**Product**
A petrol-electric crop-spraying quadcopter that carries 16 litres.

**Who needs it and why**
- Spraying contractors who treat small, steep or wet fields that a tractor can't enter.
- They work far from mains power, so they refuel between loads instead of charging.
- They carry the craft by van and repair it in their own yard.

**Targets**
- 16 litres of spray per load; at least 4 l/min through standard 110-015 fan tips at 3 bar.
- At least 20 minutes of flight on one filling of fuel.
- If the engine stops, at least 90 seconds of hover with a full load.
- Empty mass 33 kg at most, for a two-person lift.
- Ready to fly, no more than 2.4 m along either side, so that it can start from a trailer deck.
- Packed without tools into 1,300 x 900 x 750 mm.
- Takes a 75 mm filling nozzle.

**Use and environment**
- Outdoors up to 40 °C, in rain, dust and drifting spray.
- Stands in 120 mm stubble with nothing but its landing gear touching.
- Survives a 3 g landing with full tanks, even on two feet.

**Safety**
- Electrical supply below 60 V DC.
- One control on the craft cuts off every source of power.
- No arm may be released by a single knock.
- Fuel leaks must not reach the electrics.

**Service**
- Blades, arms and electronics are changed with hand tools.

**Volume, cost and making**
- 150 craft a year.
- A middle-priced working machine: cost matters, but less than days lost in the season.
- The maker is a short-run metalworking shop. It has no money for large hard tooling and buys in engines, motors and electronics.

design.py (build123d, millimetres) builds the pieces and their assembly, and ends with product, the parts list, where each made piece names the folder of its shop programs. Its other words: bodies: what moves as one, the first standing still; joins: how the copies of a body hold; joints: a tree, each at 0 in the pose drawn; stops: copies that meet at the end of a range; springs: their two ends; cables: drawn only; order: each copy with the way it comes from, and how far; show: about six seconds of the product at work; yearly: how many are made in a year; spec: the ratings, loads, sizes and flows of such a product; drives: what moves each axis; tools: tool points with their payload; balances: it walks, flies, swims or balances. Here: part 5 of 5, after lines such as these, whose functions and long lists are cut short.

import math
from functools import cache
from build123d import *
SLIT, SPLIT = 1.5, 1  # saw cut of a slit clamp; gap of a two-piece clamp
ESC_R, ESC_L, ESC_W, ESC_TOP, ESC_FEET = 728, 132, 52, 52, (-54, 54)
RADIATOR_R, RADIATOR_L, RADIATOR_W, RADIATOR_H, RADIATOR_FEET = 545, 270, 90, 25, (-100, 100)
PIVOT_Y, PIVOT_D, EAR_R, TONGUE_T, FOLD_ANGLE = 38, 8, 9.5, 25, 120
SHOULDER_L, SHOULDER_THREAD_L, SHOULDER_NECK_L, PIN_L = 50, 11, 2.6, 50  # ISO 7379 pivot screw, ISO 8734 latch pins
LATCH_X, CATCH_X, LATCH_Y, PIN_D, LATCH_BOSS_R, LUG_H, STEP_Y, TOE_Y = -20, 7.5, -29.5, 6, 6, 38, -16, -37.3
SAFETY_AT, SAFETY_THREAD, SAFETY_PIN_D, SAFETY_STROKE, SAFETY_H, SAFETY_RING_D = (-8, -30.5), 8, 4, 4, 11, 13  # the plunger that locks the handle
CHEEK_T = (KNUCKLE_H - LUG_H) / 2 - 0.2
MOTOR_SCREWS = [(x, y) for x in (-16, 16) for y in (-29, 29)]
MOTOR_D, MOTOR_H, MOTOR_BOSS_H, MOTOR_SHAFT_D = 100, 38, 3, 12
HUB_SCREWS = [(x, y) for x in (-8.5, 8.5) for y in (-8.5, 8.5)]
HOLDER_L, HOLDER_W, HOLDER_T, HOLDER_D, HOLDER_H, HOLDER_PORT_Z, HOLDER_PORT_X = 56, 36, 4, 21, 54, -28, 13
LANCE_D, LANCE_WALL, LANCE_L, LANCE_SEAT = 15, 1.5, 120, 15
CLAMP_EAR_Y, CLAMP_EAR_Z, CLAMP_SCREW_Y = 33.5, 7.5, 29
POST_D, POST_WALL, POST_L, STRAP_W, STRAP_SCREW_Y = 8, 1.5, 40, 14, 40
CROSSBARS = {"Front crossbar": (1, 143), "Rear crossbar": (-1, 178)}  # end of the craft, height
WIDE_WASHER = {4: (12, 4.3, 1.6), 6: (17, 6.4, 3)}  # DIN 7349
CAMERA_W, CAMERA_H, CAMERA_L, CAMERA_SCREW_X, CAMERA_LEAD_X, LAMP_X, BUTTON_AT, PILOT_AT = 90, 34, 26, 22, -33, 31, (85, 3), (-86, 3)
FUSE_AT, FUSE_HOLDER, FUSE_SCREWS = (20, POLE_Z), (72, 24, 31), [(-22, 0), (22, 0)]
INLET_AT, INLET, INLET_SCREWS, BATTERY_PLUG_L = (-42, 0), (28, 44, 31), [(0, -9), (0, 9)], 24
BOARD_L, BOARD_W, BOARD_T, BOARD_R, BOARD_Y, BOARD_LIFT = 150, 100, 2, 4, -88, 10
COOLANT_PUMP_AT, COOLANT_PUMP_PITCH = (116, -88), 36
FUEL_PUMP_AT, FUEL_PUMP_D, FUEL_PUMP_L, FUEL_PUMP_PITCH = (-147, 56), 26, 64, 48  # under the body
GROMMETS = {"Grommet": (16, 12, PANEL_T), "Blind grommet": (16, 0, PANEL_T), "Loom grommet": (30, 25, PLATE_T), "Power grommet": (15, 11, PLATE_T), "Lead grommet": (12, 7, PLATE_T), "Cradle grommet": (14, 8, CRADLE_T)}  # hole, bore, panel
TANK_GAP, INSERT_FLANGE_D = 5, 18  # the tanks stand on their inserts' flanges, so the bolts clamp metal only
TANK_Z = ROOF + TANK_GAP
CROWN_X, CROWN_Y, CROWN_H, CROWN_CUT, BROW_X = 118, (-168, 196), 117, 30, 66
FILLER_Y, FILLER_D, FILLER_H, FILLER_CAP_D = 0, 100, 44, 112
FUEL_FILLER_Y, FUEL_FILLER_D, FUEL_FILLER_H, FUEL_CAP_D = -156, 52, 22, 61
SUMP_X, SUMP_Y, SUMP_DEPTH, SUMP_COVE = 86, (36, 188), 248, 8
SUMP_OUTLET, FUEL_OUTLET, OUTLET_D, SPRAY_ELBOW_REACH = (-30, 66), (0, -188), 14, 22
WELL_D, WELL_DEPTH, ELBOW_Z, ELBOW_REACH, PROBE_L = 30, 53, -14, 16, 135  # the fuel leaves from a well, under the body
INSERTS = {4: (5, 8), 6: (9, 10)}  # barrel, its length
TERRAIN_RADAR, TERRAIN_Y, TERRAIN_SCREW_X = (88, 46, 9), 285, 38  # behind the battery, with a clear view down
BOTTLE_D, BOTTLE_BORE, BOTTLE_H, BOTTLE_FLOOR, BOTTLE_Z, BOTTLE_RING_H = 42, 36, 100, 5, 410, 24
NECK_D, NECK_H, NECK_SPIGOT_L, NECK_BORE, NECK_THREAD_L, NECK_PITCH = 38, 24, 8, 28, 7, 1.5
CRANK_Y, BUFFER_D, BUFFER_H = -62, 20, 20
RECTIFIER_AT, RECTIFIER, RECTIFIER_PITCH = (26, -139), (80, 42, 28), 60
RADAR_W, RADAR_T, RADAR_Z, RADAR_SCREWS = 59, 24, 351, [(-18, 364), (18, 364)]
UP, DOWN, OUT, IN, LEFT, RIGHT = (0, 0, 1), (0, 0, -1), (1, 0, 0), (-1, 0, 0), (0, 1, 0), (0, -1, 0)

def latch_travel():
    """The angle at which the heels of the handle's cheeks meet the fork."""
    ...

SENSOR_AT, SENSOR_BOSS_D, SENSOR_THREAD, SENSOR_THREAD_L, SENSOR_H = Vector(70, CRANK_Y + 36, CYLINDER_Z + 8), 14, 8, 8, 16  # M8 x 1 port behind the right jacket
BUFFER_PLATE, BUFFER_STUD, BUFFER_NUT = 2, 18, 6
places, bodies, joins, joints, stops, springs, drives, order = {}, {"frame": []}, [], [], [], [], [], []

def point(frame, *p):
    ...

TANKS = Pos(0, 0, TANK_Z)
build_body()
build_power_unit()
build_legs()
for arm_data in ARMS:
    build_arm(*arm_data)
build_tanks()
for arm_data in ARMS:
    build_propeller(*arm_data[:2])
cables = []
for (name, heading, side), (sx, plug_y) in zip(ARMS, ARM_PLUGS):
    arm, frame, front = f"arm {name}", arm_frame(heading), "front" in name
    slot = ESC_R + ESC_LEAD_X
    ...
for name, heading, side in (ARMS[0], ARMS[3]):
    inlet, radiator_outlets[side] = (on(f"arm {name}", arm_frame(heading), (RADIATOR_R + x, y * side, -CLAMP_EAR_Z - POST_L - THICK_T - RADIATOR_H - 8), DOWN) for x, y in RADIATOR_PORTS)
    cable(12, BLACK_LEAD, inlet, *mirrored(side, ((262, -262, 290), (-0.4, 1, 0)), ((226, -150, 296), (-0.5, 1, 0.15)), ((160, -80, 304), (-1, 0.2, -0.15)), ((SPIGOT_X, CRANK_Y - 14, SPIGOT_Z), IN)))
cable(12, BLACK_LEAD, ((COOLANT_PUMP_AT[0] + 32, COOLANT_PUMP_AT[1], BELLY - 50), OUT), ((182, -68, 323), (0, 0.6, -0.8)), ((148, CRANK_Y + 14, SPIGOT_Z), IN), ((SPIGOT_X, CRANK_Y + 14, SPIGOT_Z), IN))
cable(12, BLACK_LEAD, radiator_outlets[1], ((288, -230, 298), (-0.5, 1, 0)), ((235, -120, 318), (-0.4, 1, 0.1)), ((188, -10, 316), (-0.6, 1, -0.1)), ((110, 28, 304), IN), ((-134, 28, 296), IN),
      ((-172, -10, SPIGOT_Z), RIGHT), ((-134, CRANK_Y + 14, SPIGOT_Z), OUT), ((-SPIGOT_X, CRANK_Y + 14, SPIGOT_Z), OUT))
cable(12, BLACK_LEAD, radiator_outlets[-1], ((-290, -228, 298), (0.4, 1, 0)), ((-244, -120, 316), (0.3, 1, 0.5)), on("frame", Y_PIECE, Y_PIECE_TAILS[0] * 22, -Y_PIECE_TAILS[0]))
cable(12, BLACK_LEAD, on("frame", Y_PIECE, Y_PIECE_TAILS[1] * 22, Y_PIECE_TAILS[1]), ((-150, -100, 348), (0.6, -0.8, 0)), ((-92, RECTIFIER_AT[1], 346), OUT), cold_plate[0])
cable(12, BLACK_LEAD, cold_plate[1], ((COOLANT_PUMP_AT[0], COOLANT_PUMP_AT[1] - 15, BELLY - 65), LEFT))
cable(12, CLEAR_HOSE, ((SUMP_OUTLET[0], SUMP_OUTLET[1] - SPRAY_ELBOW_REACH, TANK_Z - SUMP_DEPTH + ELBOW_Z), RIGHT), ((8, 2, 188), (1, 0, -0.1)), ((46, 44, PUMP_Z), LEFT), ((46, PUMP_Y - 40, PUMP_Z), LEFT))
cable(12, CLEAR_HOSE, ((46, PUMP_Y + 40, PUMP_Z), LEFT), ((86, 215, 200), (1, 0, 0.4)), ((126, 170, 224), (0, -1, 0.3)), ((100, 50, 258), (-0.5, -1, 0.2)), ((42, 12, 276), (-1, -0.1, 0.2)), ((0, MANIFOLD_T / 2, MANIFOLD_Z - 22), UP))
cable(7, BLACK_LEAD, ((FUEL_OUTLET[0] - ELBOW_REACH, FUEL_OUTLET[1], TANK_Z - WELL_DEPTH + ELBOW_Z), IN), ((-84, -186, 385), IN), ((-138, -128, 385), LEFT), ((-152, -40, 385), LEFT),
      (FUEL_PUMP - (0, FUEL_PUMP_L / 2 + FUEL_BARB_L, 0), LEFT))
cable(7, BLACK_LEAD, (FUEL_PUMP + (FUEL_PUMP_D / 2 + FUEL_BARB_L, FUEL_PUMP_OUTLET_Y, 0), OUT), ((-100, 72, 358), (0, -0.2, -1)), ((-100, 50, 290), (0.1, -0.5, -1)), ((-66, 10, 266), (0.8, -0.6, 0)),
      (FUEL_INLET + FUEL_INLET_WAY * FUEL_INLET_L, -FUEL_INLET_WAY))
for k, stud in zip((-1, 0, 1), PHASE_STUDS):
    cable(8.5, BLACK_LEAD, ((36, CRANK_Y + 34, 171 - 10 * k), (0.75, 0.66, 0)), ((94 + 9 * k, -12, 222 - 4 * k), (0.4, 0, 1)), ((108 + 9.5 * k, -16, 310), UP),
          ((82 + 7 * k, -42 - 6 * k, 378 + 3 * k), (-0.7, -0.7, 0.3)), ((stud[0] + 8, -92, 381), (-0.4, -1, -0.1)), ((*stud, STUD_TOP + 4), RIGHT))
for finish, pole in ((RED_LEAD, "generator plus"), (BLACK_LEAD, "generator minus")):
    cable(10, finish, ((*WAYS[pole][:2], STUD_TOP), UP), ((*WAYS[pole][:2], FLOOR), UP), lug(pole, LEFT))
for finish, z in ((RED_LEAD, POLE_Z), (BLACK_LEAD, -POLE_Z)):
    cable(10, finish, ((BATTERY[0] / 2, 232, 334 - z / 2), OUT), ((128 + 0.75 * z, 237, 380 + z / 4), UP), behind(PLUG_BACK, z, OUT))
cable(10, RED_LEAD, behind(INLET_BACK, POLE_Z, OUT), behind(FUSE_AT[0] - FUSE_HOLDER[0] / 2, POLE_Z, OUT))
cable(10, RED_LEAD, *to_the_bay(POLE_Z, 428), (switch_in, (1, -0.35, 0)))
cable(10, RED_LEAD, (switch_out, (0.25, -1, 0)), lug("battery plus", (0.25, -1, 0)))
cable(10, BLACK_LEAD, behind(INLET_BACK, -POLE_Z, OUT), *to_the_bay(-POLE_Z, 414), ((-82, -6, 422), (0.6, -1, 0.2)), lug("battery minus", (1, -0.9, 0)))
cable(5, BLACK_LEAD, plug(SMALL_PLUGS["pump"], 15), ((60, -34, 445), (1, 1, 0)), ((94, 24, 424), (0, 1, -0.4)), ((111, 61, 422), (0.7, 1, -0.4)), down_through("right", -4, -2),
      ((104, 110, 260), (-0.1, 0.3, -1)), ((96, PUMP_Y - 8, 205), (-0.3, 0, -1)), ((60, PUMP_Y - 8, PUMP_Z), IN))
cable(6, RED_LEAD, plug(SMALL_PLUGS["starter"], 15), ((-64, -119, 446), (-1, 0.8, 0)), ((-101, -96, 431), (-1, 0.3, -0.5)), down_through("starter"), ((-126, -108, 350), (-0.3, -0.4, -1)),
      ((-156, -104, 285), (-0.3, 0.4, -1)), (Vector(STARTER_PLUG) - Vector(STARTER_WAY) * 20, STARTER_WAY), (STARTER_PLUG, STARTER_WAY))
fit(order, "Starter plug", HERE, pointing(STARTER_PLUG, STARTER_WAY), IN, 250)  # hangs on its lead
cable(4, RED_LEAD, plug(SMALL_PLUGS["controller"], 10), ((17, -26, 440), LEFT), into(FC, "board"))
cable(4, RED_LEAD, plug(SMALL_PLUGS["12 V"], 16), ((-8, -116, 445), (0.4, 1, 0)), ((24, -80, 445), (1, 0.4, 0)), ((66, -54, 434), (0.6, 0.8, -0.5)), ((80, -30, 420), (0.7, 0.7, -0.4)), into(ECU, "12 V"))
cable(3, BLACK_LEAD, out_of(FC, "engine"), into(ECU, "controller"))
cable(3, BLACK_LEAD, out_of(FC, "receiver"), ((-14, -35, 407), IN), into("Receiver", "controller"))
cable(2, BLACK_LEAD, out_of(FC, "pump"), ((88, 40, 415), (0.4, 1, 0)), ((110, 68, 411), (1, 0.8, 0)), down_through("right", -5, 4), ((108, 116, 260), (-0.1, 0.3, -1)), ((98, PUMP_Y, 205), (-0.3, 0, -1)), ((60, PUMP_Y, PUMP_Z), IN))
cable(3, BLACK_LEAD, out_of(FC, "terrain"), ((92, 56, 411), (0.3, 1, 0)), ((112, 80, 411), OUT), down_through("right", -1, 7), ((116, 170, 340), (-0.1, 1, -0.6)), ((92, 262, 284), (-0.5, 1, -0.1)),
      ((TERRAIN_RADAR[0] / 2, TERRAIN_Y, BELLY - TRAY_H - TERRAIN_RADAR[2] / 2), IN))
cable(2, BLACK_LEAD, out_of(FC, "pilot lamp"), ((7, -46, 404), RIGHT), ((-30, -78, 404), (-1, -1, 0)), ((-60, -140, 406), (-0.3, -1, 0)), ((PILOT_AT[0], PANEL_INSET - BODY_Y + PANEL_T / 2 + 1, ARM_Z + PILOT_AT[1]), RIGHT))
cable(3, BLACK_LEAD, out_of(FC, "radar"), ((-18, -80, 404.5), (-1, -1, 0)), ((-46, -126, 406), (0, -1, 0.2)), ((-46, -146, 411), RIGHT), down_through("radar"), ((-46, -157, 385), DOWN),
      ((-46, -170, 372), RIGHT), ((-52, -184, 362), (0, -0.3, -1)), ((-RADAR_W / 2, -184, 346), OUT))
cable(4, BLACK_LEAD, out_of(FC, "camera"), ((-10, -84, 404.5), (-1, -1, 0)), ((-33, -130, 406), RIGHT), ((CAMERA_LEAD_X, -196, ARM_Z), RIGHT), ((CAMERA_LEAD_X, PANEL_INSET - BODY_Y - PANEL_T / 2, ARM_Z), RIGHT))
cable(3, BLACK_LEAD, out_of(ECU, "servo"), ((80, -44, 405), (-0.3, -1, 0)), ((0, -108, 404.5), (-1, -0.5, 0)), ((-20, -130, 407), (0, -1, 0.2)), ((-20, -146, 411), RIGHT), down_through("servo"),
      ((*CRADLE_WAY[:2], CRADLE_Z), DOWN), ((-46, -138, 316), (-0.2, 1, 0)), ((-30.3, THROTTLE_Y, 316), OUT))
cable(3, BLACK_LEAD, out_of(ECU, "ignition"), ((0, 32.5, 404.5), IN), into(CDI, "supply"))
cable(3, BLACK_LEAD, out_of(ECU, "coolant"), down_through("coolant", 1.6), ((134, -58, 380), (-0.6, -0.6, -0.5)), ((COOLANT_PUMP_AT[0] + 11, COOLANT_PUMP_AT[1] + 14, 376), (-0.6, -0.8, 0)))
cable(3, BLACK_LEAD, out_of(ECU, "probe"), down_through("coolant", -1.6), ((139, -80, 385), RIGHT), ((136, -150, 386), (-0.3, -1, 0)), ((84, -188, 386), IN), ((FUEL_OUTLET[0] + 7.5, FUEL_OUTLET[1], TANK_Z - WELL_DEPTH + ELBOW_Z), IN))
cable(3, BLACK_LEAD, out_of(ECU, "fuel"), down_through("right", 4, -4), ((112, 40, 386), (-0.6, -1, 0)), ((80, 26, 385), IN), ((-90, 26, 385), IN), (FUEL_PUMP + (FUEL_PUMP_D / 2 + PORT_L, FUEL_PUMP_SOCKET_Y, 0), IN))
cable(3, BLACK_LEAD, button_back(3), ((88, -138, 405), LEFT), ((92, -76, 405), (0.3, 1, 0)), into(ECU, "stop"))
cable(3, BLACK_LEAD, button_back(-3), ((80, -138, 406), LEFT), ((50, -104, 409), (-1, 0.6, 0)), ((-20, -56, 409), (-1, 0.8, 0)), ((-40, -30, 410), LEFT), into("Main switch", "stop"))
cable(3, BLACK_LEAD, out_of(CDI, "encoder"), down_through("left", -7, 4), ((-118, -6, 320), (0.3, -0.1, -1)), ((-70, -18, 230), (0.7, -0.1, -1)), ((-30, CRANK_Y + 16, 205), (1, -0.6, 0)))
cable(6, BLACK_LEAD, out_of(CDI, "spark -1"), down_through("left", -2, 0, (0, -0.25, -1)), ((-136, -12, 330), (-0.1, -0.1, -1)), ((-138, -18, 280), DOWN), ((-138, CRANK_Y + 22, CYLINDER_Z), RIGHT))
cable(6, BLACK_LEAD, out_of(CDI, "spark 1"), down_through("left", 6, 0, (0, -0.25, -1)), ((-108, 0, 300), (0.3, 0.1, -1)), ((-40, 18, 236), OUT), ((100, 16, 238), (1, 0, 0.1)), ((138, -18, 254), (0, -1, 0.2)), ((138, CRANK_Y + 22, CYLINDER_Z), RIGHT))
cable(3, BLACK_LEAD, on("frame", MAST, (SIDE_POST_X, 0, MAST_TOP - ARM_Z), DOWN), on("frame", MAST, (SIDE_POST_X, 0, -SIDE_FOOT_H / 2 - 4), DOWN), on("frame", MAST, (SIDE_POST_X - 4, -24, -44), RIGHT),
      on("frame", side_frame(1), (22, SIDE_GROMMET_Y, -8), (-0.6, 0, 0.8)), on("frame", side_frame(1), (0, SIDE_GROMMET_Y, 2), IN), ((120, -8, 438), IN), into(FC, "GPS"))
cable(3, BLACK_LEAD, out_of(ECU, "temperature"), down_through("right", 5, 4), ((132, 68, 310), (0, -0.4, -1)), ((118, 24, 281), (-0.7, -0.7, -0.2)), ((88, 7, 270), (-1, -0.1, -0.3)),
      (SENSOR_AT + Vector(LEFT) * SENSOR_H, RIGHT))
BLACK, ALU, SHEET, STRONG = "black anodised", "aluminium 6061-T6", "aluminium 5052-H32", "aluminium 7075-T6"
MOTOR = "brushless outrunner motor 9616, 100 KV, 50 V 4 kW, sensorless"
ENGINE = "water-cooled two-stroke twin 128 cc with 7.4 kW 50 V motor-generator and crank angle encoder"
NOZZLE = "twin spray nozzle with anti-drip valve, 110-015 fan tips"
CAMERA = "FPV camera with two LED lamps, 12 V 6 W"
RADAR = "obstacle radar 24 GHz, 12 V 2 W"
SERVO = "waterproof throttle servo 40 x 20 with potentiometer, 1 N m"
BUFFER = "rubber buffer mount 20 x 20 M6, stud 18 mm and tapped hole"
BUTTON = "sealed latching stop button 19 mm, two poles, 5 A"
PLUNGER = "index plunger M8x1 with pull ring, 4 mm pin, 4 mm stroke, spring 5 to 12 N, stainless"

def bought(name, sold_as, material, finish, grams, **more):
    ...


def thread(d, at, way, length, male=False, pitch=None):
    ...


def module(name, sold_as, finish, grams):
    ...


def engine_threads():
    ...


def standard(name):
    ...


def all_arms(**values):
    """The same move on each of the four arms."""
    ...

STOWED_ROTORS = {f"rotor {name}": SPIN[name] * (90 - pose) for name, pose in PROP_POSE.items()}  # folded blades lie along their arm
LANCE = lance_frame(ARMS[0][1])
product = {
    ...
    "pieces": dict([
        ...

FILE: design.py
        bought("Blind rivet", "blind rivet 4 x 10, dome, stainless, grip 4.5 to 6.5", "stainless steel 304", "blackened steel", 1.4, set=True),
        bought("Safety plunger body", PLUNGER, "stainless steel 303", "blackened steel", 4, threads=[thread(SAFETY_THREAD, (0, 0, 0), DOWN, CHEEK_T, True)]),
        bought("Safety plunger pin", PLUNGER, "stainless steel 303", "stainless steel", 2.5),
        bought("Safety plunger spring", PLUNGER, "stainless steel 304", "stainless steel", 0.2),
        *(bought(name, "carbon fibre tube 18 x 16, cut to length", "carbon fibre", "#3a3b40 plastic", 35) for name in CROSSBARS),
        bought("Mast", "carbon fibre tube 6 x 4", "carbon fibre", "black plastic", 5),
        bought("Foot sleeve", "NBR foam tube 25 x 46", "foam", "black rubber", 35),
        bought("Motor stator", MOTOR, "aluminium", BLACK, 520, threads=[thread(4, (*p, 0), UP, 5) for p in MOTOR_SCREWS]),
        bought("Motor bell", MOTOR, "aluminium", BLACK, 310, threads=[thread(4, (*p, MOTOR_H + MOTOR_BOSS_H), DOWN, 8) for p in HUB_SCREWS]),
        bought("Motor bearing", MOTOR, "bearing steel", "steel", 10),
        bought("Speed controller", "potted FOC speed controller 12S 120 A with tube saddles", "aluminium", BLACK, 290, threads=[thread(4, (x, s * CLAMP_SCREW_Y, SPLIT / 2), UP, 11) for x in ESC_FEET for s in (1, -1)]),
        bought("Blade CW", "folding propeller blade 34.7 x 11 CW", "carbon-filled nylon", "#85858d plastic", 100),
        bought("Blade CCW", "folding propeller blade 34.7 x 11 CCW", "carbon-filled nylon", "#85858d plastic", 100),
        bought("Tip lamp", "LED navigation light disc 30 mm, 12 V 1 W", "aluminium", "white plastic", 4),
        bought("Lance fitting", "push-in fitting M10x1, 8 mm tube", "acetal", "#20285a plastic", 6, threads=[thread(10, (0, 0, 0), DOWN, 6, True)]),
        bought("Nozzle body", NOZZLE, "PA6-GF30", "black plastic", 38),
        bought("Nozzle cap", NOZZLE, "acetal", "#19b583 plastic", 5),
        bought("Nozzle tip", NOZZLE, "acetal", "#1f4fa8 plastic", 1),
        bought("Radiator", "brazed aluminium radiator 240 x 80 x 25", "aluminium", "black paint", 290, threads=[thread(4, (x, s * STRAP_SCREW_Y, 0), DOWN, 7) for x in RADIATOR_FEET for s in (1, -1)]),
        bought("Hose tie", "double-loop cable tie 5 mm", "PA6", "black plastic", 2, flexible=True),
        bought("RTK antenna", "helical RTK antenna 22 x 37", "PC", "black plastic", 18, threads=[thread(10, (0, 0, 0), DOWN, 8, True)]),
        bought("Link antenna", "stub antenna 2.4 GHz 14 x 34", "PC", "black plastic", 9, threads=[thread(10, (0, 0, 0), DOWN, 8, True)]),
        bought("Lead bush", "rubber cable bush, sleeve 4.5 x 2.6 x 14", "silicone", "black rubber", 0.2),
        bought("GPS puck", "GNSS receiver with compass, 5 V", "PC", "white plastic", 35),
        bought("Camera", CAMERA, "PC", "black plastic", 60, threads=[thread(3, (s * CAMERA_SCREW_X, 0, 0), UP, 7) for s in (1, -1)]),
        bought("Camera lamp", CAMERA, "PC", "#efe6c2 plastic", 1),
        bought("Camera lens", CAMERA, "glass", "#14161c plastic", 2),
        bought("Stop button", BUTTON, "stainless steel 304", "stainless steel", 25, threads=[thread(19, (0, 0, 0), DOWN, 16, True, 1)]),
        bought("Button nut", "panel nut M19x1", "nickel brass", "nickel", 4, threads=[thread(19, (0, 0, 0), UP, 3, pitch=1)]),
        bought("Pilot lamp", "LED pilot lamp 5 mm, 12 V", "epoxy", "white plastic", 0.3),
        bought("Obstacle radar", RADAR, "aluminium", "dark grey paint", 95, threads=[thread(4, (x, z - RADAR_Z, 0), UP, 8) for x, z in RADAR_SCREWS]),
        bought("Radome", RADAR, "PC", "#d9d9d6 plastic", 10),
        bought("Terrain radar", "terrain radar 24 GHz, 12 V 1.5 W", "PC", "white plastic", 60, threads=[thread(3, (s * TERRAIN_SCREW_X, 0, 0), DOWN, 7) for s in (1, -1)]),
        module("Flight controller", "agricultural flight controller with IMU, barometer and two power inputs, 12 V 5 W", "aluminium", 110),
        module("Receiver", "radio and video receiver 2.4 GHz, 12 V 3 W", "black paint", 45),
        module("Engine controller", "generator set controller 12 V 1 W", "aluminium", 140),
        module("Ignition module", "twin CDI ignition 12 V 4 W", "aluminium", 130),
        module("Main switch", "solid-state battery switch 60 V 300 A, both ways, with soft start and enable input", "aluminium", 110),
        bought("XT90 socket", "XT90PW-M angled board connector, two poles, 90 A", "brass", "yellow plastic", 10),
        bought("XT90 plug", "XT90-F plug, two poles, 90 A", "PA6", "yellow plastic", 8),
        bought("Fuel pump", "fuel pump with filter and normally shut solenoid valve, 12 V 9 W", "aluminium", "black paint", 140, threads=[thread(3, (0, s * FUEL_PUMP_PITCH / 2, 0), DOWN, 7) for s in (1, -1)]),
        bought("Coolant pump", "brushless coolant pump 12 V 15 W", "PPS", "black plastic", 150, threads=[thread(3, (0, s * COOLANT_PUMP_PITCH / 2, 0), DOWN, 6.5) for s in (1, -1)]),
        bought("Spray pump", "brushless diaphragm pump 50 V 60 W, 5 l/min, with driver and flow meter", "PA6", "black plastic", 390),
        bought("Spray manifold", "push-in manifold, 12 mm to four 8 mm tubes", "acetal", "black plastic", 40),
        bought("Hose union", "push-in union, 8 mm tube", "acetal", "#181c38 plastic", 6),
        bought("Coolant Y piece", "moulded Y piece for 8 mm coolant hose", "rubber EPDM", "black rubber", 6),
        bought("Hose clip", "ear clamp 17 mm, stainless", "stainless steel 304", "stainless steel", 2),
        bought("Starter plug", "two-pole socket 30 A in an insulating boot", "PA6", "red plastic", 8),
        bought("Fuse holder", "covered holder with bolt-down fuse 250 A 58 V", "PA6", "black plastic", 70, threads=[thread(3, (*p, 0), UP, 7) for p in FUSE_SCREWS]),
        bought("Battery socket", "keyed anti-spark socket 10 mm, two poles, 300 A, panel mount", "PA6", "black plastic", 55, threads=[thread(3, (*p, 0), UP, 7) for p in INLET_SCREWS]),
        bought("Battery plug", "keyed anti-spark plug 10 mm, two poles, 300 A", "PA6", "black plastic", 40),
        bought("Battery", "hard-case lithium battery 12S 44.4 V 6 Ah 45C with protection and thermistor", "ABS", "black plastic", 1550),
        bought("Battery strap", "hook-and-loop strap 20 mm", "fabric", "black fabric", 8, flexible=True),
        bought("Rectifier", "three-phase rectifier 200 A on a water-cooled plate", "aluminium", "aluminium", 330, threads=[thread(4, (s * RECTIFIER_PITCH / 2, 0, 0), UP, 8) for s in (1, -1)]),
        bought("Engine", ENGINE, "aluminium", "aluminium", 3000, threads=engine_threads()),
        bought("Generator stator", ENGINE, "steel", "black paint", 1400),
        bought("Crankshaft", ENGINE, "steel", "steel", 1700),
        bought("Throttle butterfly", ENGINE, "brass", "brass", 20),
        bought("Plug cap", "shielded spark plug cap", "silicone", "black rubber", 20),
        bought("Coolant sensor", "NTC coolant temperature sensor M8x1 with thread seal, -40 to 150 C, two-pole plug", "brass", "brass", 11, threads=[thread(SENSOR_THREAD, (0, 0, 0), DOWN, SENSOR_THREAD_L, True)]),
        bought("Air filter", "conical mesh air filter, 35 mm neck", "silicone", "steel", 70),
        bought("Exhaust gasket", "exhaust port gasket, graphite on steel, 0.8 mm", "steel", "dark grey paint", 4),
        bought("Muffler band", "pipe clip 50 mm with tab, stainless", "stainless steel 304", "#6e5646 paint", 12),
        bought("Throttle servo case", SERVO, "pa6, glass-filled", "black plastic", 53.8),
        bought("Throttle servo output", SERVO, "brass", "brass", 1.2),
        bought("Buffer foot", BUFFER, "zinc steel", "zinc steel", 8.6, threads=[thread(6, (0, 0, 0), DOWN, BUFFER_STUD, True)]),
        bought("Buffer rubber", BUFFER, "rubber, 55 shore a", "black", 5.6, flexible=True),
        bought("Buffer head", BUFFER, "zinc steel", "zinc steel", 5.8, threads=[thread(6, (0, 0, BUFFER_H), DOWN, BUFFER_NUT)]),
        bought("Pressure cap", "coolant pressure cap 0.9 bar with seal, M42x1.5", "stainless steel 304", "stainless steel", 40, threads=[thread(BOTTLE_D, (0, 0, 0), DOWN, NECK_THREAD_L, pitch=NECK_PITCH)]),
        *(bought(name, f"rubber grommet for a {d} mm hole, {f'{d} x {inside}' if inside else 'closed'}, {t:.1f} mm panel", "rubber FKM", "black rubber", round(d / 12)) for name, (d, inside, t) in GROMMETS.items()),
        bought("Standoff", "hexagon standoff M3 x 10, tapped through", "brass", "nickel", 1.6, threads=[thread(3, (0, 0, 0), UP, BOARD_LIFT)]),
        bought("Latch pin", f"hardened dowel pin {PIN_D} m6 x {PIN_L}, stainless, ISO 8734", "stainless steel 420", "stainless steel", 11),
        bought("Pivot screw", f"shoulder screw {PIVOT_D} x {SHOULDER_L}, M6, ISO 7379, 12.9", "alloy steel 12.9", "blackened steel", 27, threads=[thread(6, (0, 0, -SHOULDER_NECK_L), DOWN, SHOULDER_THREAD_L - SHOULDER_NECK_L, True)]),
        bought("Overflow nipple", "hose nipple M5 with thread seal, 5 mm", "brass", "brass", 2.5, threads=[thread(5, (0, 0, 0), DOWN, 4, True)]),
        bought("Insert M6", "knurled insert M6, barrel 9 x 10, flange 18 x 5", "brass", "brass", 12, threads=[thread(6, (0, 0, -TANK_GAP), UP, TANK_GAP + INSERTS[6][1])]),
        bought("Blade washer", "thrust washer 12 x 24 x 1.5, acetal", "acetal", "white plastic", 0.7),
        bought("Wave washer", "wave spring washer 12 x 18 x 0.2, for 12 mm shaft, 25 N", "spring steel", "zinc steel", 0.2, flexible=True),
        ("Clinch nut", {"bought": "CLINCH M4"}), ("Hatch nut", {"bought": "CLINCH M3"}), ("Insert M4", {"bought": "INSERT M4x8"}),
        *((f"Washer M{d}", {"bought": f"ISO7089 M{d}", "finish": "stainless steel"}) for d in (6, 8)),
        *(bought(f"Wide washer M{d}", f"heavy washer DIN7349 M{d}, {outer} x {t}", "zinc steel", "zinc steel", round(0.0054 * outer ** 2 * t, 1)) for d, (outer, _, t) in WIDE_WASHER.items()),
        *(standard(name) for name in places if " screw M" in name or name.startswith("Lock nut"))]),
    "bodies": bodies,
    "joins": joins,
    "joints": joints,
    "stops": stops,
    "springs": springs,
    "drives": drives,
    "tools": [{"on": "Spray tank-1", "at": [0, 60, TANK_Z], "payload_kg": 16}],
    "balances": True,
    "cables": cables,
    "order": order,
    "show": [
        {"move": {**all_arms(blades=1, safety=SAFETY_STROKE), **STOWED_ROTORS}, "seconds": 0.5},
        {"move": all_arms(latch=latch_travel()), "seconds": 0.2},
        *({"move": {f"arm {pair} right": angle, f"arm {pair} left": angle}, "seconds": 0.7} for pair, angle in (("front", FOLD_ANGLE), ("rear", FOLD_ANGLE), ("rear", 0), ("front", 0))),
        {"move": all_arms(blades=0, latch=0, rotor=0), "seconds": 0.5},
        {"move": {"crankshaft": 720, "throttle": 70, **all_arms(safety=0)}, "light": True, "seconds": 0.5},
        {"move": {"crankshaft": 5040, **all_arms(rotor=2160)}, "seconds": 2.2, "steady": True}],
    "spec": {"grams": 27000, "volts": 50, "watts": 5900, "use": "aircraft, outdoor", "flows": [
        {"of": "water", "bar": 0, "in": point(TANKS, 0, FILLER_Y, CROWN_H + 20), "out": point(TANKS, SUMP_OUTLET[0], SUMP_OUTLET[1] - SPRAY_ELBOW_REACH + 3, ELBOW_Z - SUMP_DEPTH), "bore": 6},
        {"of": "petrol", "bar": 0, "in": point(TANKS, 0, FUEL_FILLER_Y, CROWN_H + 12), "out": point(TANKS, FUEL_OUTLET[0] - ELBOW_REACH + 3, FUEL_OUTLET[1], ELBOW_Z - WELL_DEPTH), "bore": 4},
        {"of": "water", "bar": 3, "in": point(LANCE, -HOLDER_PORT_X - 3, 0, HOLDER_PORT_Z), "out": point(LANCE, 0, 0, LANCE_SEAT - HOLDER_H - LANCE_L - 30), "bore": 5}]},
}
